**Hand-over after customer visit: privacy lever set for bored inside doors**

A door maker needs a privacy set for bathrooms and bedrooms: a lever handle on a round rose for each face, and a tubular latch. He wants 50,000 sets a year.

**Must fit (his doors are drilled already)**
- Door 32 to 45 mm thick, face bore 54 mm, edge bore 25 mm, backset 60 mm, edge recess 57 x 25 mm.
- Stock strike, opening 18 x 14 mm. Strike and wood screws are packed by us.
- One carton for left and right doors, opening in or out.

**Use**
- Locks from inside without a key. The inside lever always opens the door and releases the lock; so does shutting the door. From outside, a household nail must release it.
- Either lever opens within 50 degrees, pressed or lifted, at 10 to 25 N measured 100 mm from the axis, and returns level.
- Bolt stands out at least 9 mm and goes flush under 8 N.
- The locked outside lever holds 12 N m. He would like 20 N m, usual for lever sets, if the price allows.
- 200,000 openings. Steamy rooms, no direct spray.

**Size and looks**
- Rose at most 75 mm across, lever at most 70 mm out from the door, 35 mm of hand room behind the grip.
- Set under 900 g.
- Satin brass look; no screws seen from in front.

**Price**
- Works cost at most 9 euros a set.

**Who makes it**
We are an ordinary door-hardware works: presses, hot forging, lathes and mills, die casting, polishing, plating, painting and assembly. Regular suppliers cover extrusions, springs, plastics, rubber, cold heading, investment and sand castings, powder metal, heat treatment and laser cutting.

## Design

## What the door and the hand ask

The latch must pass a 25 mm bore, yet hold a lock that bars one lever, leaves the other free and feels the bolt move. I size the locked lever and the lever's end stops for 13.6 N m, a little above the 12 asked.

Three loads govern:
- **Locked lever:** 13.6 N m on a lock tooth about 15.4 mm from the axis is 13,600 / 15.4 = 880 N.
- **Lever forced past its travel:** the same torque on the stops in the rose.
- **Daily use:** 200,000 openings against the springs.

## Where to lock, and how to let go

| Choice | Taken | Rejected, and why |
|---|---|---|
| Lock's place | In the latch | In the rose, a bar at 25 mm radius would carry only 480 N at 12 N m, against 780 N. But it can't feel the bolt, so shutting the door would need a second linkage to release it. |
| Control | Push pin | A turn needs a crank to move the lock sideways, and the closing door would have to drive it backwards. |
| Spindle | Two halves | One through spindle would bar both levers together. |
| Latch springs | Two | With one spring, the closing door works against the lever's return load: 6.8 N at flush, leaving 1.2 N of the 8 for friction. |
| Rose fixing | Screws through the face bore | Wood screws under a 75 mm rose would sit near 32 mm radius, with 3 mm of wood between a 4 mm screw and the bore. |
| Levers | Plated die-cast zinc | Forged brass is 27% denser, costs more and can't have its neck cored in the forging. The 9 euro aim settles it. |

## A latch with two ways in

Each half spindle turns its own hub. A horn on the hub's cam pulls a U-shaped slider back by 12.2 mm at 45 degrees; the slider pulls a stem, and the stem pulls the bolt. Two horns on each cam make pressing and lifting alike.

When the strike pushes the bolt, the stem slides through the slider. The light bolt spring resists with at most 0.28 N/mm x 17.5 mm = 4.9 N at flush. The bolt is 15.5 x 11 mm with 11 mm of throw. Two cheeks behind it make its guide 23 mm long.

A shuttle crosses the case behind the stem. Pushed 3 mm by the pin, its tooth goes 2.3 mm into a notch in the outside cam. The stem has a pointed nose and the shuttle a 30 degree funnel, so the first 6 mm of the bolt's inward movement wedge the shuttle back. A nail through the outside rose pushes it back too.

The shuttle's ends are alike. For a door that opens outward, the latch is turned over, and the pin and its E-clip change ends.

## Holding the lock in 1 mm sheet

The case is 20 x 15 mm outside and 23.6 mm across its rounded corners. Its windows take the tooth's load. I estimate about 400 MPa locally at their edges at 13.6 N m, so they bed in slightly; that is still to be tested. The webs between the hub's hole and the horn slots are only 1.9 mm wide. Both points call for HC380LA, a strong cold-forming steel, in place of soft strip; in the program S355 stands for it.

At 20 N m the same edge pressure would be near 590 MPa. That needs a thicker case, which the bore hardly allows, or a dearer one.

## A rose for doors from 32 to 45 mm

Two 6 mm posts stand at 21 mm radius. Their inner edges are 18 mm from the axis, 1 mm outside the cams' sweep. Long screws engage them by 52 mm less the door's thickness: 20 mm in the thinnest door and 7 in the thickest. Springs keep the half spindles home in the hubs.

The lever turns in a plastic bush. Its return spring has 2 mm wire, a 24 mm mean coil and 3.06 turns: 206,000 x 16 / (64 x 24 x 3.06) = 700 N mm per radian, or 12 per degree. The 25 degree preload gives 0.31 N m. The blade weighs about 90 g, centred 62 mm out, which asks 0.055 N m, so the lever stays level.

A toothed washer on the spigot meets two stops at 45 degrees. Each takes 13,600 / (2 x 14.75) = 460 N on 3.75 mm², or 123 MPa, which zinc bears.

The rose is 64 mm across: enough to cover the bore and leave a rim for four spikes that bite the door. Its cover grips an O-ring and hides the screws. The lever's grub screw sits in the neck, behind the blade.

## What each piece is made of

| Pieces | Material | Process and what it asks |
|---|---|---|
| Lever, rose cover, backplate, spigot, bolt | Zinc | Die cast: draft, even walls, cored hollows; visible ones brass plated |
| Bush, neck ring | Acetal | Injection moulded: no undercuts |
| Hub, shuttle | 42CrMo4 | Metal injection moulded, hardened: small walls, threads tapped later |
| Case halves | HC380LA strip | Progressive die: one shape used twice, interlocking |
| Slider, drive washer | C45 strip | Stamped, bent, hardened |
| Latch plate, faceplate, spring plate | DC01 | Stamped and plated |
| Half spindle | 23MnB4 | Cold headed: round corners |
| Stem, rivet | C10C | Cold headed: modest upsets |
| Privacy pin | Brass C260 | Headed, thread rolled |
| Post | Brass C360 | Turned from bar, tapped |
| Coil, return and detent springs | Spring steel | Coiled; the detent is stamped |

At 50,000 sets, dies pay for themselves. Backplate, hub and case half each serve both sides, which saves tools. Bought: M4 screws, grub screws, O-rings, circlips, E-clip and grooved cross pin.

## Putting it together

1. Pass the stem through the slider; add bolt spring, bolt and cross pin, then slider spring and spring plate.
2. Lay rivet, hub, this group, shuttle and detent spring in one case half, with grease.
3. Add the second hub and case half. Stake the rivet, latch plate and faceplate; snap on the E-clip.
4. Build each rose: O-ring, bush, spigot, return spring, washer, circlip, spindle spring, half spindle. Screw the posts to the outside one.
5. On the door: latch, roses, long screws, covers, neck rings, levers with their grub screws, pin.

## Check against the brief

| Target | Verdict |
|---|---|
| Door 32 to 45 mm | Met: half spindles engage at least 5.3 mm at full section, screws 7 mm |
| Bores, backset, recess | Met: the latch plate's raised middle has 8 mm corners and is 24.5 mm across the foot, so it passes the 25 mm bore; with 6.5 mm corners it would be 25.4 and bite 0.2 mm into the bore's edge. The faceplate's collars flare into countersinks in the latch plate; flared behind it, they would press 0.3 mm into the recess's floor |
| Strike; bolt out 9 mm | Met: 15.5 x 11 mm, 11 mm out |
| One carton, all hands | Met by turning the latch over |
| Lock releases | Met in travel: the stem frees the lock in 6 of its 11 mm, and a nail has a 6.6 mm hole; to be tested |
| Open within 50 degrees | Not shown: flush at 43 to 45 with all play, and the stops stand at 45, which leaves nothing for their own tolerance. The stops must move toward 50, or the squares fit closer; to be tested |
| 10 to 25 N | Missed narrowly: the springs ask about 9 N, and friction may not bring it to 10. The return spring must give at least 1 N x 0.1 m = 0.1 N m more at full turn; its wire, its room in the rose and its fatigue are to be worked out anew |
| Returns level | Met by the preload; friction to be tested |
| Bolt flush under 8 N | Met unlocked, 4.9 N plus friction. Not shown locked: at 6 mm the bolt spring takes 0.28 x 12.5 = 3.5 N, which leaves 4.5 N for wedging the shuttle and friction. With a detent spring of 0.25 mm strip, wedging would take about 13 N greased; the 0.15 mm strip taken has (0.15 / 0.25)³ = 0.216 of that force, so 2.8 N, and 1.7 N is left for friction, which is still to be worked out. To be tested, also for still holding the lock in a knocked door |
| 12 N m locked | Not shown: the estimate gives 400 x 12 / 13.6 = 353 MPa at the windows' edges, only 7% under the 380 at which HC380LA yields. Windows and webs need a closer calculation, then a test |
| 20 N m wished | Missed, and open: a dearer case must be costed and put to the buyer |
| 200,000 openings | To be tested; return and slider springs have narrow fatigue margins, so their stress ranges must be calculated first |
| Steam | To be tested: levers, covers and case are plated, but hubs, shuttle and springs rely on blackening or grease, and nothing is sealed |
| Rose 75, projection 70, hand room 35 mm | Met: 64, 60 and 41 |
| Under 900 g | Met: 800 g |
| Brass look, no screws seen | Met |
| 9 euros | Not costed; zinc, shared parts and press work serve it, but the costing must come before the dies |

Weak spots that stay open:
- The case's 0.8 mm inside bends are tight for steel of this strength. HC380LA is made for cold forming, but first pieces must still be checked for cracks.
- The shuttle has only 1.0 mm of wall between its thread and its clip groove; its strength under a knock on the pin is to be calculated.
- With 13.6 N m on the end stops, the washer's keys press on the zinc spigot with about 280 MPa, so the keyways' edges may bed in; the washer must be thicker or its keys deeper, and then be tested.
- Some bushes may sit loose, though the spigot's collar shuts them in; the tolerances of bush and seat must be matched.
- On a 32 mm door the pin stands 13 mm out of the rose, because one length serves all doors; the buyer must be asked whether that suits him.

Open points, not yet in the model that follows; they hold up its release:
- stronger return spring
- later stops or closer squares
- case windows and webs proved for 12 N m
- thicker washer or deeper keys

design.py (build123d, millimetres) builds the pieces and their assembly, and ends with product, the parts list, where each made piece names the folder of its shop programs. Its other words: bodies: what moves as one, the first standing still; joins: how the copies of a body hold; joints: a tree, each at 0 in the pose drawn; holds_by: the pair that keeps a setting, or hand, or load; flexible: thin and springy; stops: copies that meet at the end of a range; followers: pushed along until they touch; springs: their two ends; order: each copy with the way it comes from, and how far; show: about six seconds of the product at work; stands: false if it is held, hung or bolted down; mounted: what a wall, door or bench holds; window: a spring in windows of both bodies; bends: pressed aside as the other moves; yearly: how many are made in a year; spec: the ratings, loads, sizes and flows of such a product. Part 1 of 2:

FILE: design.py
"""Privacy lever set on round roses, with a two-spring tubular latch and a push pin."""
from math import asin, cos, degrees, pi, radians, sin, tan

from build123d import *


# The door: 32 to 45 thick, face bore 54, edge bore 25. Strike and wood screws are fitted on site
DOOR, FACE_BORE, BACKSET = 32, 54, 60
THROW, TURN, LOCK = 11, 45, 3  # strokes of bolt, lever (either way) and pin
DRAW = THROW + 1.2  # the slider's stroke: the bolt still comes flush after 5 degrees of play in the squares
DRAFT, SEAT_DRAFT, FINE_DRAFT = 1.5, 1, 0.6
PLAY = 0.1  # a side, between cast and stamped pieces
# Bolt, stem, slider, hubs, shuttle, springs and spigots are put in with lithium grease

# Rose: z runs out from the door's face, x along the blade
ROSE_D, ROSE_H, COVER_T, COVER_EDGE, COVER_GAP = 64, 12, 0.9, 1.4, 0.2
PIN_X, PIN_HOLE = -20, 6.6
RING_D, RING_T = 23, 0.9
RIM_R, RIB_W, RIB_Z, RIB_END, BOSS_W, LUG_W, LUG_R, LUG_H = 28, 3, 0.5, 6, 9, 4, 23.6, 1.5
POST_D, POST_EDGE, POST_R, POST_ANGLE = 6, 0.2, 21, 45
WEB_T, TUBE_D, TUBE_Z = 2.5, 8.4, 1.6  # backplate's web and the pin's guide
O_RING_D, O_RING_CORD, O_RING_Z = 58, 2, 8.4  # grips the cover, squeezed by 17%
GLAND_D, GLAND_W, LIP_D = 58.6, 2.6, 60.8  # the O-ring's groove
MOUTH, PRY_W, PRY_H = (0.4, 1.2), 6, 1.2  # the cover's lead-in, and a notch to prise it off by
SPIKE_R, SPIKE_ANGLE, SPIKE_BASE, SPIKE_H, SPIKE_TAPER = 29.5, 10, (2.6, 1.8), 2.5, 15  # bite into the door, so that the rose can't turn
PEG_X, PEG_D, PEG_L = 20, 2.5, 1.5  # keeps the cover's hole in line with the pin
POST_L, POST_SEAT, POST_THREADS = 36, 3, (11, 23)
SCREW_D, SCREW_PITCH, SCREW_HOLE, SCREW_HEAD, SHORT_SCREW, LONG_SCREW = 4, 0.7, 4.5, 9, 16, 30  # ISO 10642 M4
BEARING_D, BEARING_Z = 20.2, 0.2  # the boss is set back, so that the bush and not the circlip takes the lever's tilt
BUSH_D, BUSH_GRIP, BUSH_FLANGE, BUSH_T = 17.4, 0.05, 20.5, 0.8
BUSH_PLAY, BUSH_FLAT = 0.2, 9.6  # running play on the diameter; a flat on the flange keeps the gate's vestige off the cover
PLATE_H = ROSE_H - COVER_T
WEB_Z = PLATE_H - WEB_T

# Spigot and half spindle
JOURNAL_D, JOURNAL_STOCK, COLLAR_D, COLLAR_T = 15, 0.3, 19, 1
DRIVE_D, FLATS, SPIGOT_Z = 16, 12, (-4.3, 29)
KEY_W, KEYWAY_R = 4, 5.6  # four keyways for the drive washer
SPINDLE, SPINDLE_EDGE, SPINDLE_L = 8, 1, 28  # EN 1906 spindle, 8 square
SPINDLE_LEAD, STUB_D, STUB_L = 0.5, 6.1, 2  # the spring's end coils grip the stub and the seat's end, and keep the spindle in the rose
SOCKET, SOCKET_EDGE, SOCKET_Z, SEAT_D, SEAT_Z, SEAT_END = 8.15, 0.8, 14, 7.6, 22, 6.9
CLIP_T, GROOVE_D, GROOVE_W = 1, 14.3, 1.1  # DIN 471 circlip for a 15 shaft
GRUB_D, GRUB_L, GRUB_Z, DIMPLE_D, DIMPLE_X = 4, 6, 25, 4.6, 4.7  # ISO 4026 M4
COLLAR_Z = PLATE_H + BUSH_T

# Drive washer and return spring
WASHER_R, WASHER_ROOT, WASHER_T, WASHER_BEND, TAB_R = 16.5, 12.5, 1.5, 2.3, 13.9
STOP_R, STOP_W = 13.5, 3.8
STOP_ANGLE, STOP_SPAN, STOP_FOOT = 105, 20, 14  # degrees: a stop on each side of the tab, and both bear either way
COIL_D, COIL_WIRE, COIL_PITCH, COIL_TURNS, PRELOAD = 24, 2, 2.05, 3, 25
LEG_BEND, LEG_R = 3, 21
WASHER_Z, TAB_TOP = -PLAY - WASHER_T, WEB_Z - 4 * PLAY
COIL_Z = PLAY + COIL_WIRE / 2
LEG_SIDES = [BOSS_W / 2 + z * tan(radians(DRAFT)) for z in (COIL_Z, COIL_Z + COIL_TURNS * COIL_PITCH)]
LEG_ANGLES = [degrees(asin((side + COIL_WIRE / 2 - LEG_BEND) / (COIL_D / 2 + LEG_BEND))) for side in LEG_SIDES]

# Lever
NECK_D, BLEND_Z, PROJECTION = 22, 46, 60
HEEL, REACH, BLADE_H, BLADE_T = 8.5, 116, 19, 7
CROWN, FULLNESS, FLAT_TOP, LEVER_EDGE = 0.4, 4, 3.5, 1
CUTOUT_X, CUTOUT_R = 14, 11.5
CORE_X, CORE_W, CORE_H, CORE_Z = -2.1, 7, 11.5, 57.5  # hollow of the neck
SCOOP_X, SCOOP_Z, SCOOP_H = 3, (45, 52.8), 13  # thins the crook behind the blade
NECK_Z, CUTOUT_Z = ROSE_H + RING_T + PLAY, PROJECTION - BLADE_T - CUTOUT_R

# Latch: the origin lies on the spindle, in the middle of the door
FACE_L, FACE_W, FACE_T, FACE_EDGE = 57, 25, 1.2, 0.8
FACE_PITCH, FACE_HOLE, FACE_SINK = 40, 5.2, 7.4
EYELET_D, EYELET_HEAD, EYELET_T = FACE_HOLE + FACE_T, 7, 0.3  # collars of the screw holes, flared into the latch plate's countersinks
BACK_L, BACK_W, BACK_EDGE = 54, 24, 1
SHEET, BEND, CORNER = 1, 0.8, 0.5
DISH_L, DISH_W, DISH_R, DISH_H = 23, 18, 8, 0.6  # room for the staked heads; round enough to pass the edge bore
CASE_H, CASE_W, NOTCH_H, NOTCH_L, NOTCH_R = 20, 15, 9, 1.2, 1
TONGUE_X, TONGUE_L, TONGUE_H, TONGUE_LEAN = -36.5, 8, 2.3, 0.7
STAKE_Y, STAKE_W, STAKE_HEAD, STAKE_T = 2.9, 3, 4.2, 0.5
CASE_REAR, HUB_HOLE = 16, 13
RIVET_X, RIVET_D, RIVET_BODY, RIVET_HEAD_T = 11, 3, 4.5, 0.8
HORN_SLOT, HORN_SLOT_Z = (-16, -1.3), 8.2
CASE_FRONT, INSIDE = -BACKSET + FACE_T + SHEET + DISH_H, CASE_W / 2 - SHEET

# Bolt, stem and slider
BOLT_H, BOLT_W, BOLT_LAND, BOLT_CURVE, BOLT_EDGE = 15.5, 11, 1.2, 13, 0.4
CROSS_X, CROSS_D, CROSS_L = -60.5, 2.5, 10  # ISO 8740 grooved pin, in a drilled hole
BOLT_FLANGE, FLANGE_W, POCKET_D = 3.5, 12.6, 8.6
POCKET_X = CROSS_X + 3  # the floor of the spring's pocket bears the cross pin's pull
CHEEK_X, CHEEK_GAP, CHEEK_BORE = -37, 8.4, 10.2  # two cheeks guide the bolt in the case, on both sides of the slider
STEM_D, STEM_X, STEM_HEAD, STEM_HEAD_T, STEM_EDGE = 4.5, -63.5, 7, 1.8, 0.5
NOSE_D, NOSE_TIP, RAMP = 3, 1, 30  # the stem's nose, and the angle of its point and of the shuttle's funnel
SLIDER_W, SLIDER_H, SLIDER_FRONT, SLIDER_NECK, SLIDER_BEND = 12, 17.6, 8, 5.4, 1.5
SLIDER_END = HORN_SLOT[1] + 4  # its tails always reach past the horn slots, so the case's corners guide them
WINDOW = (BOLT_W + 4 * PLAY, BOLT_H + 4 * PLAY, CORNER)
FLANGE_X = CASE_FRONT + 2 * PLAY
SLIDER_X = FLANGE_X + BOLT_FLANGE + THROW

# Hubs and lock
CAM_R, CAM_T, CAM_Y, HUB_D, HUB_L, HUB_FLOOR = 17, 3, 3.4, 15, 8.5, 1
HORN_X, HORN_MID = -13.9, 7  # where the horns hold the slider at rest, and its stroke at half the swing
SHUTTLE_X, SHUTTLE_H, SHUTTLE_LUG = (-22.8, -17.4), 6, 1.5
TOOTH_X, TOOTH_GAP, TOOTH_LEAD = -14, 0.7, 0.5
FUNNEL_W, THROAT = 8, 3.5
E_CLIP_D, E_CLIP_OUTSIDE, E_CLIP_MOUTH, E_CLIP_T, E_GROOVE_W = 5, 11, 4.1, 0.7, 0.75  # DIN 6799 size 5
ABUT_H, ABUT_TAB, PILOT_D, PILOT_H = 15, 9.4, 6.8, 0.6  # the spring plate, and the boss that centres the slider spring
LEAF_X, LEAF_Z, LEAF_T, LEAF_W, LEAF_TAB = -20.2, 6.3, 0.15, 5, 2  # thin, so that the closing door can wedge the shuttle back
LEAF_L, LEAF_END = 12.2, 8.2  # its shoulders leave it room to flatten between the walls
LEAF_BEND, LEAF_ANGLE, LEAF_PRESS, DETENT = 1.5, 40, 0.3, 0.3
SLIDER_NOTCH, ABUT_X = HORN_X - DRAW - 2, SHUTTLE_X[0] - PLAY - SHEET
SHUTTLE_Y, NOSE_X = CASE_W / 2 + LOCK, SHUTTLE_X[0] - 3 * PLAY

# Privacy pin
PIN_D, PIN_HEAD, PIN_HEAD_T, PIN_EDGE, PIN_Y = 4.8, 9.5, 2.3, 0.6, -41
PIN_THREAD, PIN_PITCH, PIN_THREAD_L, PIN_TAPPED, PIN_DRILLED, PIN_SINK = 3, 0.5, 4.5, 5.5, 6.5, 3.6  # M3, screwed in and out by hand

# Coil springs: wire, outside, active coils, free length, fitted length
BOLT_SPRING = (0.45, 7.6, 4, 21.5, SLIDER_X - POCKET_X)
SLIDER_SPRING = (0.55, 9.3, 4.5, 29, ABUT_X - SLIDER_X - SHEET)
SPINDLE_SPRING = (0.5, 7, 6, 20, SEAT_Z + DOOR / 2 - HUB_FLOOR - SPINDLE_L)

AXIS_Z = ROSE_D / 2
UP = (Align.CENTER, Align.CENTER, Align.MIN)
RIGHT, LEFT = (Align.MIN, Align.CENTER), (Align.MAX, Align.CENTER)


def slope(depth, angle=DRAFT):
    return depth * tan(radians(angle))


def flatted(d, flats):
    """A circle with two flats."""
    with BuildSketch() as shape:
        Circle(d / 2)
        Rectangle(flats, d + 1, mode=Mode.INTERSECT)
    return shape.sketch


def sector(inner, outer, start, end):
    """Part of a ring, between two angles."""
    with BuildSketch() as shape:
        with BuildLine():
            CenterArc((0, 0), (inner + outer) / 2, start, end - start)
        trace(line_width=outer - inner)
    return shape.sketch


def lever_outline(left, right, half, flat, fullness):
    """Two ends, from half round (fullness 1/3) to nearly square, joined by a flat top and bottom."""
    with BuildSketch() as shape:
        with BuildLine():
            for x, reach in ((0, -left), (flat, right - flat)):
                far = x + reach * (1 + 1 / (3 * fullness))
                Bezier((x, half), (far, half), (far, -half), (x, -half), weights=[1, fullness, fullness, 1])
            for y in (half, -half):
                Line((0, y), (flat, y))
        make_face()
    return shape.sketch


def make_lever_body():
    """The outside of the lever: a round neck that squares up into the blade."""
    radius = NECK_D / 2
    with BuildPart() as body:
        for step in (0, 0.25, 0.5, 0.75, 1):
            s = step + step**2 - step**3
            with BuildSketch(Plane.XY.offset(NECK_Z + step * (BLEND_Z - NECK_Z))):
                left, half = radius + s * (HEEL - radius), radius + s * (BLADE_H / 2 - radius)
                add(lever_outline(left, radius, half, PLAY + FLAT_TOP * s**3, 1 / 3 + s**3 * (FULLNESS - 1 / 3)))
        loft()
        with BuildSketch(Plane.XY.offset(BLEND_Z)):
            add(lever_outline(HEEL, REACH, BLADE_H / 2, REACH - HEEL, FULLNESS))
        extrude(amount=PROJECTION - BLEND_Z + 1)
        # Crowned front
        with BuildSketch(Plane.YZ):
            with BuildLine():
                ThreePointArc((-radius, PROJECTION - CROWN), (0, PROJECTION), (radius, PROJECTION - CROWN))
                Polyline((radius, PROJECTION - CROWN), (0, 2 * PROJECTION), (-radius, PROJECTION - CROWN))
            make_face()
        extrude(amount=2 * REACH, both=True, mode=Mode.SUBTRACT)
        # Finger cutout, which runs on as the crowned, tapering back of the blade
        for y, wider in ((-radius - 1, CROWN), (0, 0), (radius + 1, CROWN)):
            with BuildSketch(Plane.XZ.offset(y)):
                with Locations(Pos(CUTOUT_X, CUTOUT_Z) * Rot(0, 0, FINE_DRAFT) * Pos(REACH / 2, 0)):
                    SlotCenterToCenter(REACH, 2 * (CUTOUT_R + wider))
        loft(mode=Mode.SUBTRACT)
        back = [face for face in body.faces() if face.bounding_box().min.X > 1 and face.bounding_box().max.Z < PROJECTION - BLADE_T / 2]
        fillet(set(back[0].edges()) ^ set(back[1].edges()), LEVER_EDGE)
        fillet(body.faces().sort_by(Axis.Z)[-1].edges(), LEVER_EDGE)
        # Scoop in the crook
        with BuildSketch(Plane.YZ.offset(SCOOP_X)):
            with Locations((0, sum(SCOOP_Z) / 2)):
                RectangleRounded(SCOOP_H, SCOOP_Z[1] - SCOOP_Z[0], 2)
        scoop = extrude(amount=CUTOUT_X - SCOOP_X, taper=-FINE_DRAFT, mode=Mode.PRIVATE)
        add(scoop.fillet(1.5, scoop.faces().sort_by(Axis.X)[0].edges()), mode=Mode.SUBTRACT)
    return body.part


def make_lever_core():
    """The hollow of the neck: the spigot's socket, and a core behind it."""
    floor = SPIGOT_Z[1] + 1
    with BuildPart() as core:
        with BuildSketch(Plane.XY.offset(NECK_Z)):
            add(flatted(DRIVE_D + 2 * PLAY, FLATS + 2 * PLAY))
        extrude(amount=floor - NECK_Z, taper=SEAT_DRAFT)
        fillet(core.faces().sort_by(Axis.Z)[-1].edges(), 0.5)
        with BuildSketch(Plane.XY.offset(floor - 1)):
            with Locations((CORE_X, 0)):
                RectangleRounded(CORE_W, CORE_H, 2.5)
        extrude(amount=CORE_Z - floor + 1, taper=FINE_DRAFT)
        fillet(core.faces().sort_by(Axis.Z)[-1].edges(), 0.5)
    return core.part


def make_lever():
    with BuildPart() as lever:
        add(make_lever_body())
        add(make_lever_core(), mode=Mode.SUBTRACT)
        with BuildSketch(Plane.YZ):
            with Locations((0, GRUB_Z)):
                Circle(GRUB_D / 2)
        extrude(amount=NECK_D, mode=Mode.SUBTRACT)
    return lever.part


def make_cover():
    with BuildPart() as cover:
        with BuildSketch(Plane.XY.offset(COVER_GAP)):
            Circle(ROSE_D / 2)
        extrude(amount=ROSE_H - COVER_GAP, taper=SEAT_DRAFT)
        fillet(cover.edges().sort_by(Axis.Z)[-1], COVER_EDGE)
        with BuildSketch(Plane.XY.offset(COVER_GAP)):
            Circle(ROSE_D / 2 - COVER_T)
        extrude(amount=PLATE_H - COVER_GAP, taper=SEAT_DRAFT, mode=Mode.SUBTRACT)
        fillet(cover.edges().filter_by_position(Axis.Z, PLATE_H - 0.01, PLATE_H + 0.01), COVER_EDGE - COVER_T)
        with Locations((0, 0, COVER_GAP)):
            Cone(ROSE_D / 2 - COVER_T + MOUTH[0], ROSE_D / 2 - COVER_T - PLAY, MOUTH[1], align=UP, mode=Mode.SUBTRACT)
        with BuildSketch(Plane.YZ):
            with Locations((0, COVER_GAP)):
                SlotOverall(PRY_W, 2 * PRY_H)
        extrude(amount=ROSE_D, mode=Mode.SUBTRACT)
        with Locations((0, 0, ROSE_H)):
            Hole(BUSH_FLANGE / 2 + 2 * PLAY)
            with Locations((PIN_X, 0)):
                Hole(PIN_HOLE / 2)
        with Locations((PEG_X, 0, PLATE_H - PEG_L)):
            Cylinder(PEG_D / 2, PEG_L, align=UP)
    return cover.part


def make_backplate(grooved=True):
    """One casting for both sides, so it has four screw bosses, of which two are used."""
    with BuildPart() as plate:
        # Rim, with the O-ring's groove
        step = O_RING_Z - GLAND_W / 2
        for radius, z, top in ((ROSE_D / 2 - COVER_T - 1.5 * PLAY, 0, step), (LIP_D / 2, step, PLATE_H)):
            with BuildSketch(Plane.XY.offset(z)):
                Circle(radius)
            extrude(amount=top - z, taper=SEAT_DRAFT)
        if grooved:
            with BuildSketch(Plane.XY.offset(step)):
                Circle(ROSE_D / 2)
                Circle(GLAND_D / 2, mode=Mode.SUBTRACT)
            extrude(amount=GLAND_W, mode=Mode.SUBTRACT)
        # Pocket between the screw bosses
        with BuildSketch() as pocket:
            Circle(RIM_R)
            with PolarLocations(POST_R - BOSS_W / 2, 4, POST_ANGLE):
                SlotOverall(RIM_R, BOSS_W, align=RIGHT, mode=Mode.SUBTRACT)
            fillet(pocket.vertices().filter_by(lambda v: Vector(v).length > POST_R + 2 and abs(v.Y) > 1), 2.5)
        extrude(amount=WEB_Z, taper=DRAFT, mode=Mode.SUBTRACT)
        # Bearing boss, and the guide of the pin or release tool
        for x, d, z in ((0, BEARING_D, BEARING_Z), (PIN_X, TUBE_D, TUBE_Z)):
            with BuildSketch(Plane.XY.offset(z)):
                with Locations((x, 0)):
                    Circle(d / 2)
            extrude(amount=WEB_Z - z, taper=-SEAT_DRAFT)
        fillet(plate.edges().filter_by_position(Axis.Z, WEB_Z - 0.01, WEB_Z + 0.01), 0.3)
        # A rib to the rim, and a rib from a screw boss to a stop
        boss = POST_R * cos(radians(POST_ANGLE))
        for left, inner, width, length in ((-RIB_W / 2, STOP_R + 1, RIB_W, RIM_R - STOP_R), (-boss, STOP_R - 0.2, boss + RIB_END, RIB_W)):
            with BuildSketch(Plane.XY.offset(RIB_Z)):
                with Locations((left, -inner - length / 2)):
                    Rectangle(width, length, align=RIGHT)
            extrude(amount=WEB_Z - RIB_Z, taper=-DRAFT)
        # The drive washer's stops, on feet that run into two screw bosses
        for way in (1, -1):
            end = POST_ANGLE + way * (STOP_ANGLE + STOP_SPAN / 2)
            for arc, height, draft in ((STOP_SPAN + STOP_FOOT, WEB_Z - RIB_Z, DRAFT), (STOP_SPAN, WASHER_Z - RIB_Z, 0)):
                with BuildSketch(Plane.XY.offset(RIB_Z)):
                    add(sector(STOP_R, STOP_R + STOP_W, *sorted((end, end - way * arc))))
                extrude(amount=height, taper=-draft)
        # Four lugs centre the plate in the door's bore, and four spikes key it to the door's face
        for z, outer in ((0.3, RIM_R + 1), (-LUG_H, FACE_BORE / 2 - 2 * PLAY)):
            with BuildSketch(Plane.XY.offset(z)):
                with PolarLocations(LUG_R - slope(z + LUG_H), 4):
                    Rectangle(outer - LUG_R, LUG_W + 2 * slope(z + LUG_H), align=RIGHT)
            extrude(amount=WEB_Z - z, taper=-DRAFT)
        with BuildSketch():
            with PolarLocations(SPIKE_R, 2, SPIKE_ANGLE):
                Rectangle(*SPIKE_BASE)
            mirror(about=Plane.XZ)
        extrude(amount=-SPIKE_H, taper=SPIKE_TAPER)
        # Holes for bush, pin, screws and peg; seats of the posts
        with BuildSketch(Plane.XY.offset(PLATE_H)):
            Circle(BUSH_D / 2)
            with Locations((PIN_X, 0)):
                Circle(PIN_HOLE / 2)
            with PolarLocations(POST_R, 4, POST_ANGLE):
                Circle(SCREW_HOLE / 2 + slope(PLATE_H - POST_SEAT, SEAT_DRAFT))
        extrude(amount=-PLATE_H, taper=SEAT_DRAFT, mode=Mode.SUBTRACT)
        with Locations((0, 0, PLATE_H)), PolarLocations(POST_R, 4, POST_ANGLE):
            CounterSinkHole(SCREW_D / 2, SCREW_HEAD / 2 + PLAY, counter_sink_angle=90)
        with Locations((PEG_X, 0, PLATE_H)):
            Hole(PEG_D / 2 + 2 * PLAY)
        with BuildSketch():
            with PolarLocations(POST_R, 4, POST_ANGLE):
                Circle(POST_D / 2 + 2 * PLAY)
        extrude(amount=POST_SEAT, taper=DRAFT, mode=Mode.SUBTRACT)
    return plate.part


def make_o_ring():
    with BuildPart() as ring:
        Torus((O_RING_D + O_RING_CORD) / 2, O_RING_CORD / 2)
    return ring.part


def make_bush():
    """Wedges into the backplate's taper up to its flange; the spigot's collar shuts it in."""
    end = BEARING_Z + PLAY
    with BuildPart() as bush:
        with BuildSketch(Plane.XY.offset(PLATE_H)):
            Circle((BUSH_D + BUSH_GRIP) / 2)
        extrude(amount=end - PLATE_H, taper=SEAT_DRAFT)
        with BuildSketch(Plane.XY.offset(PLATE_H)):
            Circle(BUSH_FLANGE / 2)
            split(bisect_by=Plane.YZ.offset(BUSH_FLAT), keep=Keep.BOTTOM)
        extrude(amount=BUSH_T)
        with BuildSketch():
            Circle((JOURNAL_D + BUSH_PLAY) / 2)
        extrude(amount=ROSE_H, taper=-FINE_DRAFT, mode=Mode.SUBTRACT)
    return bush.part


def make_neck_ring():
    """Keeps the neck from rubbing on the cover."""
    with BuildPart() as ring:
        Cylinder(RING_D / 2, RING_T, align=UP)
        Hole(COLLAR_D / 2 + 2 * PLAY)
    return ring.part

def make_spigot(cast=False):
    """Carries the lever in the rose; the journal tapers like the bush's bore. As cast, it has stock on the journal, and no groove or dimple."""
    with BuildPart() as spigot:
        with BuildSketch(Plane.XY.offset(SPIGOT_Z[0])):
            Circle(JOURNAL_D / 2 + JOURNAL_STOCK * cast)
        extrude(amount=COLLAR_Z - SPIGOT_Z[0], taper=-FINE_DRAFT * cast)
        Cone(JOURNAL_D / 2, JOURNAL_D / 2 + slope(COLLAR_Z, FINE_DRAFT), COLLAR_Z, align=UP)
        with BuildSketch(Plane.XY.offset(WASHER_Z + WASHER_T)):
            with PolarLocations(KEYWAY_R, 4):
                Rectangle(JOURNAL_D, KEY_W, align=RIGHT)
        extrude(amount=SPIGOT_Z[0] - 1, taper=-FINE_DRAFT, mode=Mode.SUBTRACT)
        with Locations((0, 0, COLLAR_Z)):
            Cylinder(COLLAR_D / 2, COLLAR_T, align=UP)
        with BuildSketch(Plane.XY.offset(COLLAR_Z + COLLAR_T)):
            add(flatted(DRIVE_D, FLATS))
        extrude(amount=SPIGOT_Z[1] - COLLAR_Z - COLLAR_T, taper=SEAT_DRAFT)
        # Socket for the half spindle, and the seat of its spring
        with BuildSketch(Plane.XY.offset(SOCKET_Z)):
            RectangleRounded(SOCKET, SOCKET, SOCKET_EDGE)
        extrude(amount=SPIGOT_Z[0] - SOCKET_Z, taper=-FINE_DRAFT, mode=Mode.SUBTRACT)
        with Locations((0, 0, SOCKET_Z)):
            Cone(SEAT_D / 2, SEAT_END / 2, SEAT_Z - SOCKET_Z - STUB_L, align=UP, mode=Mode.SUBTRACT)
            Cylinder(SEAT_END / 2, SEAT_Z - SOCKET_Z, align=UP, mode=Mode.SUBTRACT)
        if not cast:
            with BuildSketch(Plane.XY.offset(WASHER_Z)):
                Circle(JOURNAL_D)
                Circle(GROOVE_D / 2, mode=Mode.SUBTRACT)
            extrude(amount=-GROOVE_W, mode=Mode.SUBTRACT)
            with BuildSketch(Plane.YZ.offset(DIMPLE_X)):
                with Locations((0, GRUB_Z)):
                    Circle(DIMPLE_D / 2)
            extrude(amount=2, mode=Mode.SUBTRACT)
    return spigot.part


def washer_outline(tab_end):
    """The drive washer in the flat: a disc with two cutouts whose ends meet the stops, a tab along x, and four keys."""
    half, relief = TURN + STOP_SPAN / 2, TAB_R - WASHER_BEND - 1
    with BuildSketch() as flat:
        Circle(WASHER_R)
        for middle in (STOP_ANGLE, -STOP_ANGLE):
            add(sector(WASHER_ROOT, WASHER_R + 1, middle - half, middle + half), mode=Mode.SUBTRACT)
        with Locations((relief, 0)):
            Rectangle(WASHER_R, sum(LEG_SIDES) + 2 * WASHER_T + 2 * PLAY, align=RIGHT, mode=Mode.SUBTRACT)
        fillet(flat.vertices(), CORNER)
        with Locations((0, (LEG_SIDES[1] - LEG_SIDES[0]) / 2)):
            Rectangle(tab_end, sum(LEG_SIDES), align=RIGHT)
        Circle(JOURNAL_D / 2 + PLAY, mode=Mode.SUBTRACT)
        with PolarLocations(KEYWAY_R + PLAY, 4, -POST_ANGLE):
            RectangleRounded(KEY_W, KEY_W - 2 * PLAY, 0.3, align=RIGHT)
    return flat.sketch


def make_drive_washer():
    root = TAB_R - WASHER_BEND
    with BuildPart() as washer:
        with BuildSketch():
            add(washer_outline(root))
        extrude(amount=WASHER_T)
        with BuildSketch(Plane.XZ.offset(-LEG_SIDES[1])):
            with BuildLine():
                FilletPolyline((root - 1, WASHER_T), (TAB_R, WASHER_T), (TAB_R, TAB_TOP - WASHER_Z), radius=WASHER_BEND)
                FilletPolyline((root - 1, 0), (TAB_R + WASHER_T, 0), (TAB_R + WASHER_T, TAB_TOP - WASHER_Z), radius=WASHER_BEND + WASHER_T)
                Line((root - 1, 0), (root - 1, WASHER_T))
                Line((TAB_R, TAB_TOP - WASHER_Z), (TAB_R + WASHER_T, TAB_TOP - WASHER_Z))
            make_face()
        extrude(amount=sum(LEG_SIDES))
    return washer.part


def make_return_spring():
    """A torsion spring whose crossed legs lie along x, on both sides of a screw boss and of the washer's tab."""
    turns, rise = COIL_TURNS + sum(LEG_ANGLES) / 360, LEG_BEND * COIL_PITCH / (pi * COIL_D)
    with BuildPart() as spring:
        with BuildLine() as path:
            coil = Helix(COIL_PITCH, turns * COIL_PITCH, COIL_D / 2, mode=Mode.PRIVATE).rotate(Axis.Z, -LEG_ANGLES[0])
            add(coil)
            for end, way in ((0, -1), (1, 1)):
                start = Vector((COIL_D / 2 + LEG_BEND) * cos(radians(LEG_ANGLES[end])), way * (LEG_SIDES[end] + COIL_WIRE / 2), (coil @ end).Z + way * rise)
                bend = TangentArc(coil @ end, start, tangent=way * (coil % end))
                tip = start + (bend % 1) * (LEG_R - start.X)
                Line(start, tip)
        wire = path.wires()[0]
        with BuildSketch(Plane(wire @ 0, z_dir=wire % 0)):
            Circle(COIL_WIRE / 2)
        sweep(path=wire)
    return spring.part


def make_coil(wire, outer, coils, free, fitted):
    with BuildPart() as coil:
        Cylinder(outer / 2, fitted, align=UP)
        Hole(outer / 2 - wire)
    return coil.part


def make_half_spindle():
    """A square with a lead-in for the hub, and a stub for its spring."""
    with BuildPart() as spindle:
        with BuildSketch():
            RectangleRounded(SPINDLE, SPINDLE, SPINDLE_EDGE)
        extrude(amount=SPINDLE_L)
        tip = SPINDLE / 2 - SPINDLE_LEAD
        Cone(tip, tip + SPINDLE_L, SPINDLE_L, align=UP, mode=Mode.INTERSECT)
        with Locations((0, 0, SPINDLE_L)):
            Cylinder(STUB_D / 2, STUB_L, align=UP)
        chamfer(spindle.edges().sort_by(Axis.Z)[-1], SPINDLE_LEAD)
    return spindle.part


def make_post():
    with BuildPart() as post:
        Cylinder(POST_D / 2, POST_L, align=UP)
        chamfer(post.edges().filter_by(GeomType.CIRCLE), POST_EDGE)
        Hole((SCREW_D - SCREW_PITCH) / 2)
        for end, depth in ((Pos(0, 0, POST_L), POST_THREADS[0]), (Rot(180, 0, 0), POST_THREADS[1])):
            with Locations(end):
                Hole(SCREW_D / 2, depth)
    return post.part


def make_faceplate(staked=True):
    with BuildPart() as plate:
        with BuildSketch():
            RectangleRounded(FACE_W, FACE_L, FACE_EDGE)
            RectangleRounded(*WINDOW, mode=Mode.SUBTRACT)
        extrude(amount=FACE_T)
        # Collars, whose flared ends lie flush in the latch plate
        flare = ((EYELET_D**2 + EYELET_D * EYELET_HEAD + EYELET_HEAD**2) / 3 - FACE_HOLE**2) / (EYELET_D**2 - FACE_HOLE**2)
        collar = SHEET - EYELET_T * (1 if staked else 1 - flare)
        with Locations((0, 0, -collar)), GridLocations(0, FACE_PITCH, 1, 2):
            Cylinder(EYELET_D / 2, collar, align=UP)
        if staked:
            with Locations((0, 0, -SHEET)), GridLocations(0, FACE_PITCH, 1, 2):
                Cone(EYELET_HEAD / 2, EYELET_D / 2, EYELET_T, align=UP)
        with Locations((0, 0, FACE_T)), GridLocations(0, FACE_PITCH, 1, 2):
            CounterSinkHole(FACE_HOLE / 2, FACE_SINK / 2, counter_sink_angle=90)
    return plate.part


def make_latch_plate():
    with BuildPart() as plate:
        with BuildSketch():
            RectangleRounded(BACK_W, BACK_L, BACK_EDGE)
        extrude(amount=SHEET)
        for z, mode in ((SHEET, Mode.ADD), (0, Mode.SUBTRACT)):
            with BuildSketch(Plane.XY.offset(z)):
                RectangleRounded(DISH_W + 2 * DISH_H, DISH_L + 2 * DISH_H, DISH_R + DISH_H)
            extrude(amount=DISH_H, taper=45, mode=mode)
        with BuildSketch():
            RectangleRounded(*WINDOW)
            with GridLocations(2 * STAKE_Y, CASE_H - SHEET, 2, 2):
                Rectangle(STAKE_W + PLAY, SHEET + PLAY)
        extrude(amount=SHEET + DISH_H, mode=Mode.SUBTRACT)
        with Locations((0, 0, SHEET)), GridLocations(0, FACE_PITCH, 1, 2):
            CounterSinkHole((EYELET_D + PLAY) / 2, (EYELET_HEAD + PLAY) / 2, counter_sink_angle=90)
    return plate.part


def case_windows():
    """Holes in the case's side: the stepped window of spring plate and shuttle, and slots for the detent spring."""
    with BuildSketch() as windows:
        for x0, x1, height in ((ABUT_X - PLAY, SHUTTLE_X[0] - PLAY, ABUT_TAB), (ABUT_X, SHUTTLE_X[1] + PLAY, SHUTTLE_H)):
            with Locations((x0, 0)):
                Rectangle(x1 - x0, height + 2 * PLAY, align=RIGHT)
        with Locations((LEAF_X, LEAF_Z - SHEET / 2), (LEAF_X, SHEET / 2 - LEAF_Z)):
            Rectangle(LEAF_TAB + 2 * PLAY, SHEET)
    return windows.sketch


def tongue(gap=0):
    """Corners of the seam's tongue, or with a gap of its notch."""
    half = TONGUE_L / 2 + gap
    return [(TONGUE_X - half, 0), (TONGUE_X - half + TONGUE_LEAN, TONGUE_H + gap), (TONGUE_X + half - TONGUE_LEAN, TONGUE_H + gap), (TONGUE_X + half, 0)]


def make_case_half(staked=True):
    """A channel with a tongue in one flange and a notch in the other, so that two like halves interlock."""
    with BuildPart() as case:
        with BuildSketch(Plane.YZ.offset(CASE_FRONT)):
            RectangleRounded(CASE_W, CASE_H, BEND + SHEET)
            RectangleRounded(2 * INSIDE, CASE_H - 2 * SHEET, BEND, mode=Mode.SUBTRACT)
            Rectangle(CASE_W, CASE_H, align=RIGHT, mode=Mode.INTERSECT)
        extrude(amount=CASE_REAR - CASE_FRONT)
        with BuildSketch(Plane.XY.offset(CASE_H / 2 - SHEET)):
            Polygon(*[(x, -y) for x, y in tongue()], align=None)
        extrude(amount=SHEET)
        with BuildSketch(Plane.XY.offset(-CASE_H / 2)):
            Polygon(*tongue(PLAY)[::-1], align=None)
        extrude(amount=SHEET, mode=Mode.SUBTRACT)
        # Tabs that are staked in the latch plate
        for z in (CASE_H / 2 - SHEET, -CASE_H / 2):
            with BuildSketch(Plane.XY.offset(z)):
                with Locations((CASE_FRONT - SHEET, STAKE_Y)):
                    Rectangle(SHEET, STAKE_W, align=RIGHT)
                    head = (STAKE_T, STAKE_HEAD) if staked else (STAKE_T * STAKE_HEAD / STAKE_W, STAKE_W)
                    Rectangle(*head, align=LEFT)
            extrude(amount=SHEET)
        with BuildSketch(Plane.XZ.offset(-CASE_W / 2)):
            add(case_windows())
            Circle(HUB_HOLE / 2)
            with Locations((RIVET_X, 0)):
                Circle(RIVET_D / 2 + PLAY / 2)
            with Locations((CASE_FRONT, 0)):
                RectangleRounded(2 * NOTCH_L, NOTCH_H, NOTCH_R)
        extrude(amount=SHEET, mode=Mode.SUBTRACT)
        # Slots through both bends, where the cam's horns swing out
        with BuildSketch(Plane.XZ.offset(2 * PLAY - CAM_Y)):
            with Locations(*[(HORN_SLOT[0], way * CASE_H / 2) for way in (1, -1)]):
                RectangleRounded(HORN_SLOT[1] - HORN_SLOT[0], CASE_H - 2 * HORN_SLOT_Z, CORNER, align=RIGHT)
        extrude(amount=-CASE_W, mode=Mode.SUBTRACT)
    return case.part


def make_bolt(drilled=True):
    tip, flat = -BACKSET - THROW, -BOLT_W / 2
    with BuildPart() as bolt:
        with BuildSketch(Plane.YZ.offset(FLANGE_X)):
            RectangleRounded(BOLT_W, BOLT_H, 0.6)
        extrude(amount=tip - FLANGE_X, taper=FINE_DRAFT)
        # The curved face that the strike rides on
        with BuildSketch():
            with BuildLine():
                RadiusArc((tip, flat + BOLT_LAND), (-BACKSET, -flat), BOLT_CURVE)
                Polyline((-BACKSET, -flat), (tip - 1, BOLT_W), (tip, flat + BOLT_LAND))
            make_face()
        extrude(amount=BOLT_H, both=True, mode=Mode.SUBTRACT)
        fillet(bolt.faces().sort_by(Axis.X)[0].edges(), BOLT_EDGE)
        # The tail, and the room between its cheeks for the slider and its spring
        with BuildSketch(Plane.YZ.offset(CHEEK_X)):
            RectangleRounded(FLANGE_W, SLIDER_H, 1)
        extrude(amount=FLANGE_X - CHEEK_X, taper=FINE_DRAFT)
        with BuildSketch(Plane.YZ.offset(FLANGE_X + BOLT_FLANGE)):
            Rectangle(CHEEK_GAP, CASE_H)
            Circle(CHEEK_BORE / 2)
        extrude(amount=CHEEK_X - FLANGE_X, taper=-FINE_DRAFT, mode=Mode.SUBTRACT)
        # The flange's pads run under the case's top and bottom
        with BuildSketch(Plane.YZ.offset(FLANGE_X)):
            Rectangle(SLIDER_FRONT, SLIDER_H)
        extrude(amount=BOLT_FLANGE)
        # Pocket for the spring, and hole for the stem
        for d, x in ((POCKET_D, POCKET_X), (STEM_D + 2 * PLAY, STEM_X - 0.5)):
            with BuildSketch(Plane.YZ.offset(x)):
                Circle(d / 2)
            extrude(amount=FLANGE_X + BOLT_FLANGE - x, taper=-DRAFT, mode=Mode.SUBTRACT)
        if drilled:
            with Locations(Plane.XZ), Locations((CROSS_X, 0)):
                Hole(CROSS_D / 2)
    return bolt.part


def make_stem():
    """Along z, from the end in the bolt. The collar stops behind the slider's wall, and the nose points at the shuttle."""
    length = SLIDER_X + SHEET - STEM_X
    with BuildPart() as stem:
        Cylinder(STEM_D / 2, length, align=UP)
        with Locations((0, 0, length)):
            Cylinder(STEM_HEAD / 2, STEM_HEAD_T, align=UP)
        fillet(stem.edges().sort_by(Axis.Z)[-1], STEM_EDGE)
        point = (NOSE_D - NOSE_TIP) / 2 / tan(radians(RAMP))
        Cylinder(NOSE_D / 2, NOSE_X - STEM_X - point, align=UP)
        with Locations((0, 0, NOSE_X - STEM_X - point)):
            Cone(NOSE_D / 2, NOSE_TIP / 2, point, align=UP)
        with Locations(Plane.XZ), Locations((0, CROSS_X - STEM_X)):
            Hole(CROSS_D / 2 + PLAY / 2)
    return stem.part


def slider_plan():
    """The slider from above: its front runs between the bolt's cheeks, the horns stand beside its necks and pull on its tails."""
    with BuildSketch() as plan:
        for x0, x1, width in ((SLIDER_X - SLIDER_H, SLIDER_NOTCH, SLIDER_FRONT), (SLIDER_X, SLIDER_END, SLIDER_NECK), (HORN_X, SLIDER_END, SLIDER_W)):
            with Locations((x0, 0)):
                Rectangle(x1 - x0, width, align=RIGHT)
        fillet(plan.vertices(), CORNER)
    return plan.sketch


def make_slider():
    """A U of strip."""
    with BuildPart() as slider:
        with BuildSketch(Plane.XZ):
            with Locations((SLIDER_X, 0)):
                RectangleRounded(BACKSET, SLIDER_H, SLIDER_BEND + SHEET, align=RIGHT)
            with Locations((SLIDER_X + SHEET, 0)):
                RectangleRounded(BACKSET, SLIDER_H - 2 * SHEET, SLIDER_BEND, align=RIGHT, mode=Mode.SUBTRACT)
        extrude(amount=CASE_W / 2, both=True)
        extrude(slider_plan(), amount=CASE_H, both=True, mode=Mode.INTERSECT)
        with Locations(Plane.YZ.offset(SLIDER_X)):
            Hole(STEM_D / 2 + 1.5 * PLAY)
    return slider.part


def make_spring_plate():
    """Seats the slider spring, and guides the stem's nose."""
    with BuildPart() as plate:
        with BuildSketch():
            RectangleRounded(2 * (INSIDE - PLAY), ABUT_H, CORNER)
            RectangleRounded(CASE_W, ABUT_TAB, CORNER)
        extrude(amount=SHEET)
        for z, mode in ((SHEET, Mode.ADD), (0, Mode.SUBTRACT)):
            with Locations((0, 0, z)):
                Cone(PILOT_D / 2 + PILOT_H, PILOT_D / 2, PILOT_H, align=UP, mode=mode)
        Hole(NOSE_D / 2 + 1.5 * PLAY)
    return plate.part


def make_hub():
    """Along z, from the middle of the door. Each horn's flank passes through the slider's edge at rest, half way and full stroke."""
    edge = [Vector(HORN_X + stroke, SLIDER_H / 2 - SHEET).rotate(Axis.Z, turn) for stroke, turn in ((0, 0), (HORN_MID, TURN / 2), (DRAW, TURN))]
    flank = Edge.make_three_point_arc(*edge)
    with BuildPart() as hub:
        with BuildSketch(Plane.XY.offset(CAM_Y)) as cam:
            Circle(CAM_R)
            with Locations((-HUB_D / 4, 0)):
                Rectangle(CAM_R, 2 * flank.arc_center.Y, align=LEFT, mode=Mode.INTERSECT)
            with Locations(*[(flank.arc_center.X, way * flank.arc_center.Y) for way in (1, -1)]):
                Circle(flank.radius, mode=Mode.SUBTRACT)
            Circle(HUB_D / 2)
            with Locations((TOOTH_X + 3 * PLAY, 0)):
                Rectangle(CAM_R, SHUTTLE_H + 3 * PLAY, align=LEFT, mode=Mode.SUBTRACT)
            fillet(cam.vertices().filter_by(lambda v: v.X < HORN_X and abs(v.Y) > SHUTTLE_H), 0.5)
        extrude(amount=CAM_T)
        for z, end in ((CAM_Y, PLAY / 2), (CAM_Y + CAM_T, HUB_L)):
            with BuildSketch(Plane.XY.offset(z)):
                Circle(HUB_HOLE / 2 - PLAY)
            extrude(amount=end - z, taper=FINE_DRAFT)
        with BuildSketch(Plane.XY.offset(HUB_FLOOR)):
            RectangleRounded(SOCKET, SOCKET, SOCKET_EDGE)
        extrude(amount=HUB_L, taper=-FINE_DRAFT, mode=Mode.SUBTRACT)
        chamfer(hub.faces().sort_by(Axis.Z)[-1].inner_wires()[0].edges(), 0.4)
    return hub.part


def make_funnel():
    """The hollow of the shuttle, in which the stem's nose wedges it to the middle."""
    throat = SHUTTLE_X[0] + (FUNNEL_W - THROAT) / 2 / tan(radians(RAMP))
    with BuildPart() as funnel:
        for x, width in ((SHUTTLE_X[0], FUNNEL_W), (throat, THROAT), (TOOTH_X, THROAT - PLAY)):
            with BuildSketch(Plane.YZ.offset(x)):
                RectangleRounded(width, THROAT + 2 * slope(throat - x, FINE_DRAFT), CORNER)
        loft(ruled=True)
    return funnel.part


def make_shuttle(tapped=True):
    """Drawn unlocked. Pushed either way, its tooth enters the cam on the far side; the pin goes in one end and the E-clip on the other."""
    back, depth = Plane.YZ.offset(SHUTTLE_X[1]), SHUTTLE_X[1] - SHUTTLE_X[0]
    with BuildPart() as shuttle:
        with BuildSketch(back):
            Rectangle(2 * SHUTTLE_Y, SHUTTLE_H)
            with GridLocations(LOCK, 0, 3, 1), Locations((0, SHUTTLE_H / 2 - DETENT + LEAF_BEND + LEAF_T)):  # detent grooves
                Circle(LEAF_BEND + LEAF_T, mode=Mode.SUBTRACT)
        extrude(amount=-depth)
        with BuildSketch(back):
            chamfer(Rectangle(2 * (CAM_Y - TOOTH_GAP), SHUTTLE_H).vertices(), TOOTH_LEAD)
        extrude(amount=TOOTH_X - SHUTTLE_X[1])
        # The lug meets the case when the tooth is home
        with Locations((sum(SHUTTLE_X) / 2, 0, -SHUTTLE_H / 2 - SHUTTLE_LUG)):
            Box(depth - 1, 2 * (INSIDE - LOCK), SHUTTLE_LUG, align=UP)
        add(make_funnel(), mode=Mode.SUBTRACT)
        for end in (Plane.XZ, Plane.XZ.rotated((180, 0, 0))):
            with BuildSketch(end.offset(CASE_W / 2)):
                with Locations((PIN_X, 0)):
                    Circle(E_CLIP_OUTSIDE / 2)
                    Circle(E_CLIP_D / 2, mode=Mode.SUBTRACT)
            extrude(amount=E_GROOVE_W, mode=Mode.SUBTRACT)
            if tapped:
                with Locations(end.offset(SHUTTLE_Y)), Locations((PIN_X, 0)):
                    CounterSinkHole(PIN_THREAD / 2, PIN_SINK / 2, PIN_TAPPED, counter_sink_angle=90)
                    Hole((PIN_THREAD - PIN_PITCH) / 2, PIN_DRILLED)
    return shuttle.part


def leaf_corners():
    """Half of the detent spring's middle line, from the point of its V to its end."""
    radius = LEAF_BEND + LEAF_T / 2
    nose = SHUTTLE_H / 2 - DETENT - LEAF_PRESS + LEAF_T / 2
    point, top = nose - radius * (1 / cos(radians(LEAF_ANGLE)) - 1), LEAF_Z - LEAF_T / 2
    return [(0, point), ((top - point) / tan(radians(LEAF_ANGLE)), top), (LEAF_END, top)]


def make_detent_spring():
    half = leaf_corners()
    with BuildPart() as leaf:
        with BuildSketch(Plane.YZ):
            with BuildLine():
                FilletPolyline(*[(-y, z) for y, z in half[:0:-1]], *half, radius=LEAF_BEND + LEAF_T / 2)
            trace(line_width=LEAF_T)
        extrude(amount=LEAF_W / 2, both=True)
        with BuildSketch():
            Rectangle(LEAF_W, LEAF_L)
            Rectangle(LEAF_TAB, 2 * CASE_W)
        extrude(amount=CASE_H, mode=Mode.INTERSECT)
    return leaf.part


def make_privacy_pin():
    """Along z, from the shoulder that seats on the shuttle."""
    length = -SHUTTLE_Y - PIN_Y
    with BuildPart() as pin:
        with Locations((0, 0, length - PIN_HEAD_T)):
            Cylinder(PIN_HEAD / 2, PIN_HEAD_T, align=UP)
        fillet(pin.edges().filter_by(GeomType.CIRCLE), PIN_EDGE)
        Cylinder(PIN_D / 2, length - PIN_HEAD_T, align=UP)
        with Locations((0, 0, -PIN_THREAD_L)):
            Cylinder(PIN_THREAD / 2, PIN_THREAD_L, align=UP)
        chamfer(pin.edges().sort_by(Axis.Z)[0], PIN_PITCH)
    return pin.part


def make_screw(length):
    """ISO 10642 M4."""
    with BuildPart() as screw:
        with BuildSketch(Plane.XZ):
            Polygon((0, 0), (0, -length), (SCREW_D / 2, -length), (SCREW_D / 2, (SCREW_D - SCREW_HEAD) / 2), (SCREW_HEAD / 2, 0), align=None)
        revolve(axis=Axis.Z)
        with BuildSketch():
            RegularPolygon(1.25, 6, major_radius=False)
        extrude(amount=-1.8, mode=Mode.SUBTRACT)
    return screw.part

def make_grub_screw():
    """ISO 4026 M4."""
    with BuildPart() as screw:
        Cylinder(GRUB_D / 2, GRUB_L, align=(Align.CENTER, Align.CENTER, Align.MAX))
        chamfer(screw.edges().sort_by(Axis.Z)[0], 0.5)
        with BuildSketch():
            RegularPolygon(1, 6, major_radius=False)
        extrude(amount=-2, mode=Mode.SUBTRACT)
    return screw.part

def make_circlip():
    """DIN 471 15 x 1."""
    with BuildPart() as clip:
        with BuildSketch():
            with Locations((0.4, 0)):
                Circle(GROOVE_D / 2 + 1.8)
            with Locations((-8.9, 2.4), (-8.9, -2.4)):
                Circle(1.8)
                Circle(0.85, mode=Mode.SUBTRACT)
            Circle(GROOVE_D / 2, mode=Mode.SUBTRACT)
            Rectangle(GROOVE_D, 1.4, align=LEFT, mode=Mode.SUBTRACT)
        extrude(amount=CLIP_T)
    return clip.part


def make_e_clip():
    """DIN 6799 size 5, open toward -x."""
    with BuildPart() as clip:
        with BuildSketch():
            Circle(E_CLIP_OUTSIDE / 2)
            Circle(E_CLIP_D / 2, mode=Mode.SUBTRACT)
            for start, end in ((25, 95), (-95, -25)):
                add(sector(E_CLIP_D / 2 - 1, E_CLIP_D / 2 + 1.4, start, end), mode=Mode.SUBTRACT)
            Rectangle(E_CLIP_OUTSIDE, E_CLIP_MOUTH, align=LEFT, mode=Mode.SUBTRACT)
        extrude(amount=E_CLIP_T)
    return clip.part


def make_rivet(staked=True):
    """Its shoulders hold the case's walls apart while both ends are staked."""
    with BuildPart() as rivet:
        Cylinder(RIVET_BODY / 2, 2 * INSIDE)
        Cylinder(RIVET_D / 2, CASE_W)
        d = RIVET_BODY if staked else RIVET_D
        with Locations(Pos(0, 0, CASE_W / 2), Pos(0, 0, -CASE_W / 2) * Rot(180, 0, 0)):
            Cylinder(d / 2, RIVET_HEAD_T * (RIVET_BODY / d) ** 2, align=UP)
    return rivet.part


def make_cross_pin():
    """ISO 8740; the three grooves whose ridges grip the hole are left plain"""
    with BuildPart() as pin:
        Cylinder(CROSS_D / 2, CROSS_L, align=UP)
        chamfer(pin.edges().filter_by(GeomType.CIRCLE), 0.3)
    return pin.part


def along_latch(x, way=1):
    """A place on the bolt's axis, with z into the door, or out of it."""
    return Location(Plane((x, 0, AXIS_Z), (0, way, 0), (way, 0, 0)))


if __name__ == "__main__":
    latch = Pos(0, 0, AXIS_Z)
    sides = [latch * Rot(90, 0, 0), latch * Rot(-90, 0, 0)]  # inside, outside
    roses = [side * Pos(0, 0, DOOR / 2) for side in sides]
    posts = [Pos(way * POST_R * cos(radians(POST_ANGLE)), 0, -way * POST_R * sin(radians(POST_ANGLE))) for way in (-1, 1)]
    lever, cover, backplate, bush, spigot = make_lever(), make_cover(), make_backplate(), make_bush(), make_spigot()
    washer, spring, circlip, grub, hub = make_drive_washer(), make_return_spring(), make_circlip(), make_grub_screw(), make_hub()
    spindle, spindle_spring, post, case = make_half_spindle(), make_coil(*SPINDLE_SPRING), make_post(), make_case_half()
    ring, o_ring, short_screw, long_screw = make_neck_ring(), make_o_ring(), make_screw(SHORT_SCREW), make_screw(LONG_SCREW)
    assembly = Compound(children=[
        *[rose * backplate for rose in roses],  # Backplate
        *[rose * cover for rose in roses],  # Rose cover
        *[rose * lever for rose in roses],  # Lever
        *[rose * Pos(0, 0, O_RING_Z) * o_ring for rose in roses],  # O-ring
        *[rose * bush for rose in roses],  # Bush
        *[rose * Pos(0, 0, ROSE_H) * ring for rose in roses],  # Neck ring
        *[rose * spigot for rose in roses],  # Spigot
        *[rose * Pos(0, 0, WASHER_Z) * Rot(0, 0, POST_ANGLE) * washer for rose in roses],  # Drive washer
        *[rose * Pos(0, 0, COIL_Z) * Rot(0, 0, POST_ANGLE) * spring for rose in roses],  # Return spring
        *[rose * Pos(0, 0, WASHER_Z - CLIP_T) * circlip for rose in roses],  # Circlip
        *[rose * Pos(DIMPLE_X + GRUB_L, 0, GRUB_Z) * Rot(0, 90, 0) * grub for rose in roses],  # Grub screw
        *[side * Pos(0, 0, HUB_FLOOR) * spindle for side in sides],  # Half spindle
        *[side * Pos(0, 0, HUB_FLOOR + SPINDLE_L) * spindle_spring for side in sides],  # Spindle spring
        *[side * hub for side in sides],  # Hub
        *[at * roses[1] * Pos(0, 0, POST_SEAT - POST_L) * post for at in posts],  # Post
        *[at * roses[1] * Pos(0, 0, PLATE_H - PLAY) * short_screw for at in posts],  # Short screw
        *[at * roses[0] * Pos(0, 0, PLATE_H - PLAY) * long_screw for at in posts],  # Long screw
        *[latch * Rot(turn, 0, 0) * case for turn in (180, 0)],  # Case half
        sides[0] * Pos(RIVET_X, 0, 0) * make_rivet(),  # Rivet-1
        along_latch(FACE_T - BACKSET) * make_latch_plate(),  # Latch plate-1
        along_latch(FACE_T - BACKSET, -1) * make_faceplate(),  # Faceplate-1
        latch * make_bolt(),  # Bolt-1
        latch * Pos(STEM_X, 0, 0) * Rot(0, 90, 0) * make_stem(),  # Stem-1
        sides[0] * Pos(CROSS_X, 0, 4 * PLAY - CROSS_L / 2) * make_cross_pin(),  # Cross pin-1
        along_latch(POCKET_X) * make_coil(*BOLT_SPRING),  # Bolt spring-1
        latch * make_slider(),  # Slider-1
        along_latch(SLIDER_X + SHEET) * make_coil(*SLIDER_SPRING),  # Slider spring-1
        along_latch(ABUT_X + SHEET, -1) * make_spring_plate(),  # Spring plate-1
        latch * make_shuttle(),  # Shuttle-1
        latch * Pos(LEAF_X, 0, 0) * make_detent_spring(),  # Detent spring-1
        sides[1] * Pos(PIN_X, 0, CASE_W / 2) * make_e_clip(),  # E-clip-1
        sides[0] * Pos(PIN_X, 0, SHUTTLE_Y) * make_privacy_pin(),  # Privacy pin-1
    ])


def made(folder, material, finish, **more):
    return {"folder": folder, "material": material, "finish": finish, **more}


def thread(male, d, pitch, start, end):
    return {"male": male, "d": d, "pitch": pitch, "from": start, "to": end}


def turning(n):
    return [f"{name}-{n}" for name in ("Lever", "Grub screw", "Spigot", "Drive washer", "Circlip", "Half spindle", "Spindle spring", "Hub")]


def put(names, *way):
    return {"put": names.split(", "), **({"from": way[0], "travel": way[1]} if way else {})}


def rose_steps(n, out, back):
    return [put(f"Backplate-{n}"), put(f"O-ring-{n}", out, 10), put(f"Bush-{n}", out, 20), put(f"Spigot-{n}", out, 25), put(f"Return spring-{n}", back, 20), put(f"Drive washer-{n}", back, 20),
            put(f"Circlip-{n}", back, 10), put(f"Spindle spring-{n}", back, 35), put(f"Half spindle-{n}", back, 30)]


def leg_tip(n, end):
    """The tip of a return spring's leg, on the inside (1) or outside (2)."""
    tip = Vector(LEG_R, (2 * end - 1) * (LEG_SIDES[end] + COIL_WIRE / 2), DOOR / 2 + COIL_Z + end * COIL_TURNS * COIL_PITCH)
    return list(tip.rotate(Axis.Z, POST_ANGLE).rotate(Axis.X, 90 if n == 1 else -90) + Vector(0, 0, AXIS_Z))


NEAR, FAR, EDGE, REAR = [0, -1, 0], [0, 1, 0], [-1, 0, 0], [1, 0, 0]
LEVERS = ((1, "inside"), (2, "outside"))
product = {
    "name": "Privacy lever set",
    "yearly": 50000,
    "pieces": {
        "Lever": made("lever", "zinc", "satin brass"),
        "Rose cover": made("rose_cover", "zinc", "satin brass"),
        "Backplate": made("backplate", "zinc", "dark grey zinc"),
        "Bush": made("bush", "acetal (POM)", "black plastic"),
        "Neck ring": made("neck_ring", "acetal (POM)", "black plastic"),
        "Spigot": made("spigot", "zinc", "zinc"),
        "Drive washer": made("drive_washer", "steel C45", "zinc steel"),
        "Return spring": made("return_spring", "spring steel", "blackened steel", flexible=True),
        "Half spindle": made("half_spindle", "bolt steel 23MnB4", "zinc steel"),
        "Spindle spring": made("spindle_spring", "spring steel", "steel"),
        "Post": made("post", "brass C360", "brass", threads=[thread(False, SCREW_D, SCREW_PITCH, [0, 0, POST_L], [0, 0, POST_L - POST_THREADS[0]]),
                                                             thread(False, SCREW_D, SCREW_PITCH, [0, 0, 0], [0, 0, POST_THREADS[1]])]),
        "Case half": made("case_half", "structural steel S355", "zinc steel", set=True),
        "Rivet": made("rivet", "cold-heading steel C10C", "zinc steel", set=True),
        "Latch plate": made("latch_plate", "steel DC01", "zinc steel"),
        "Faceplate": made("faceplate", "steel DC01", "satin brass", set=True),
        "Bolt": made("bolt", "zinc", "satin brass"),
        "Stem": made("stem", "cold-heading steel C10C", "zinc steel"),
        "Bolt spring": made("bolt_spring", "spring steel", "steel"),
        "Slider": made("slider", "steel C45", "zinc steel"),
        "Slider spring": made("slider_spring", "spring steel", "steel"),
        "Spring plate": made("spring_plate", "steel DC01", "zinc steel"),
        "Hub": made("hub", "alloy steel 42CrMo4", "blackened steel"),
        "Shuttle": made("shuttle", "alloy steel 42CrMo4", "blackened steel",
                        threads=[thread(False, PIN_THREAD, PIN_PITCH, [PIN_X, way * SHUTTLE_Y, 0], [PIN_X, way * (SHUTTLE_Y - PIN_TAPPED), 0]) for way in (-1, 1)]),
        "Detent spring": made("detent_spring", "spring steel", "blackened steel", flexible=True),
        "Privacy pin": made("privacy_pin", "brass C260", "brass", threads=[thread(True, PIN_THREAD, PIN_PITCH, [0, 0, -PIN_PITCH], [0, 0, -PIN_THREAD_L])]),
        # Only the short screws have a locking patch (DIN 267-28): they go in at the works, and the long ones come out first
        "Short screw": {"bought": f"ISO10642 M{SCREW_D}x{SHORT_SCREW}", "finish": "zinc steel"},
        "Long screw": {"bought": f"ISO10642 M{SCREW_D}x{LONG_SCREW}", "finish": "zinc steel"},
        "Grub screw": {"bought": f"ISO4026 M{GRUB_D}x{GRUB_L}"},
        "O-ring": {"bought": f"ORING {O_RING_D}x{O_RING_CORD}"},
        "Cross pin": {"bought": f"grooved pin ISO 8740 {CROSS_D} x {CROSS_L}", "material": "free-cutting steel 11SMnPb30", "finish": "brass", "grams": 0.4},
        "Circlip": {"bought": "circlip DIN 471 15 x 1", "material": "spring steel", "finish": "blackened steel", "grams": 0.7, "flexible": True},
        # For a door that opens outward the latch is turned over, and pin and E-clip change ends
        "E-clip": {"bought": f"DIN6799 {E_CLIP_D}"},
    },
    "bodies": {"frame": ["Case half-1"], **{side: turning(n) for n, side in LEVERS}, "slider": ["Slider-1"],
               "bolt": ["Bolt-1", "Stem-1", "Cross pin-1"], "lock": ["Shuttle-1", "Privacy pin-1", "E-clip-1"]},
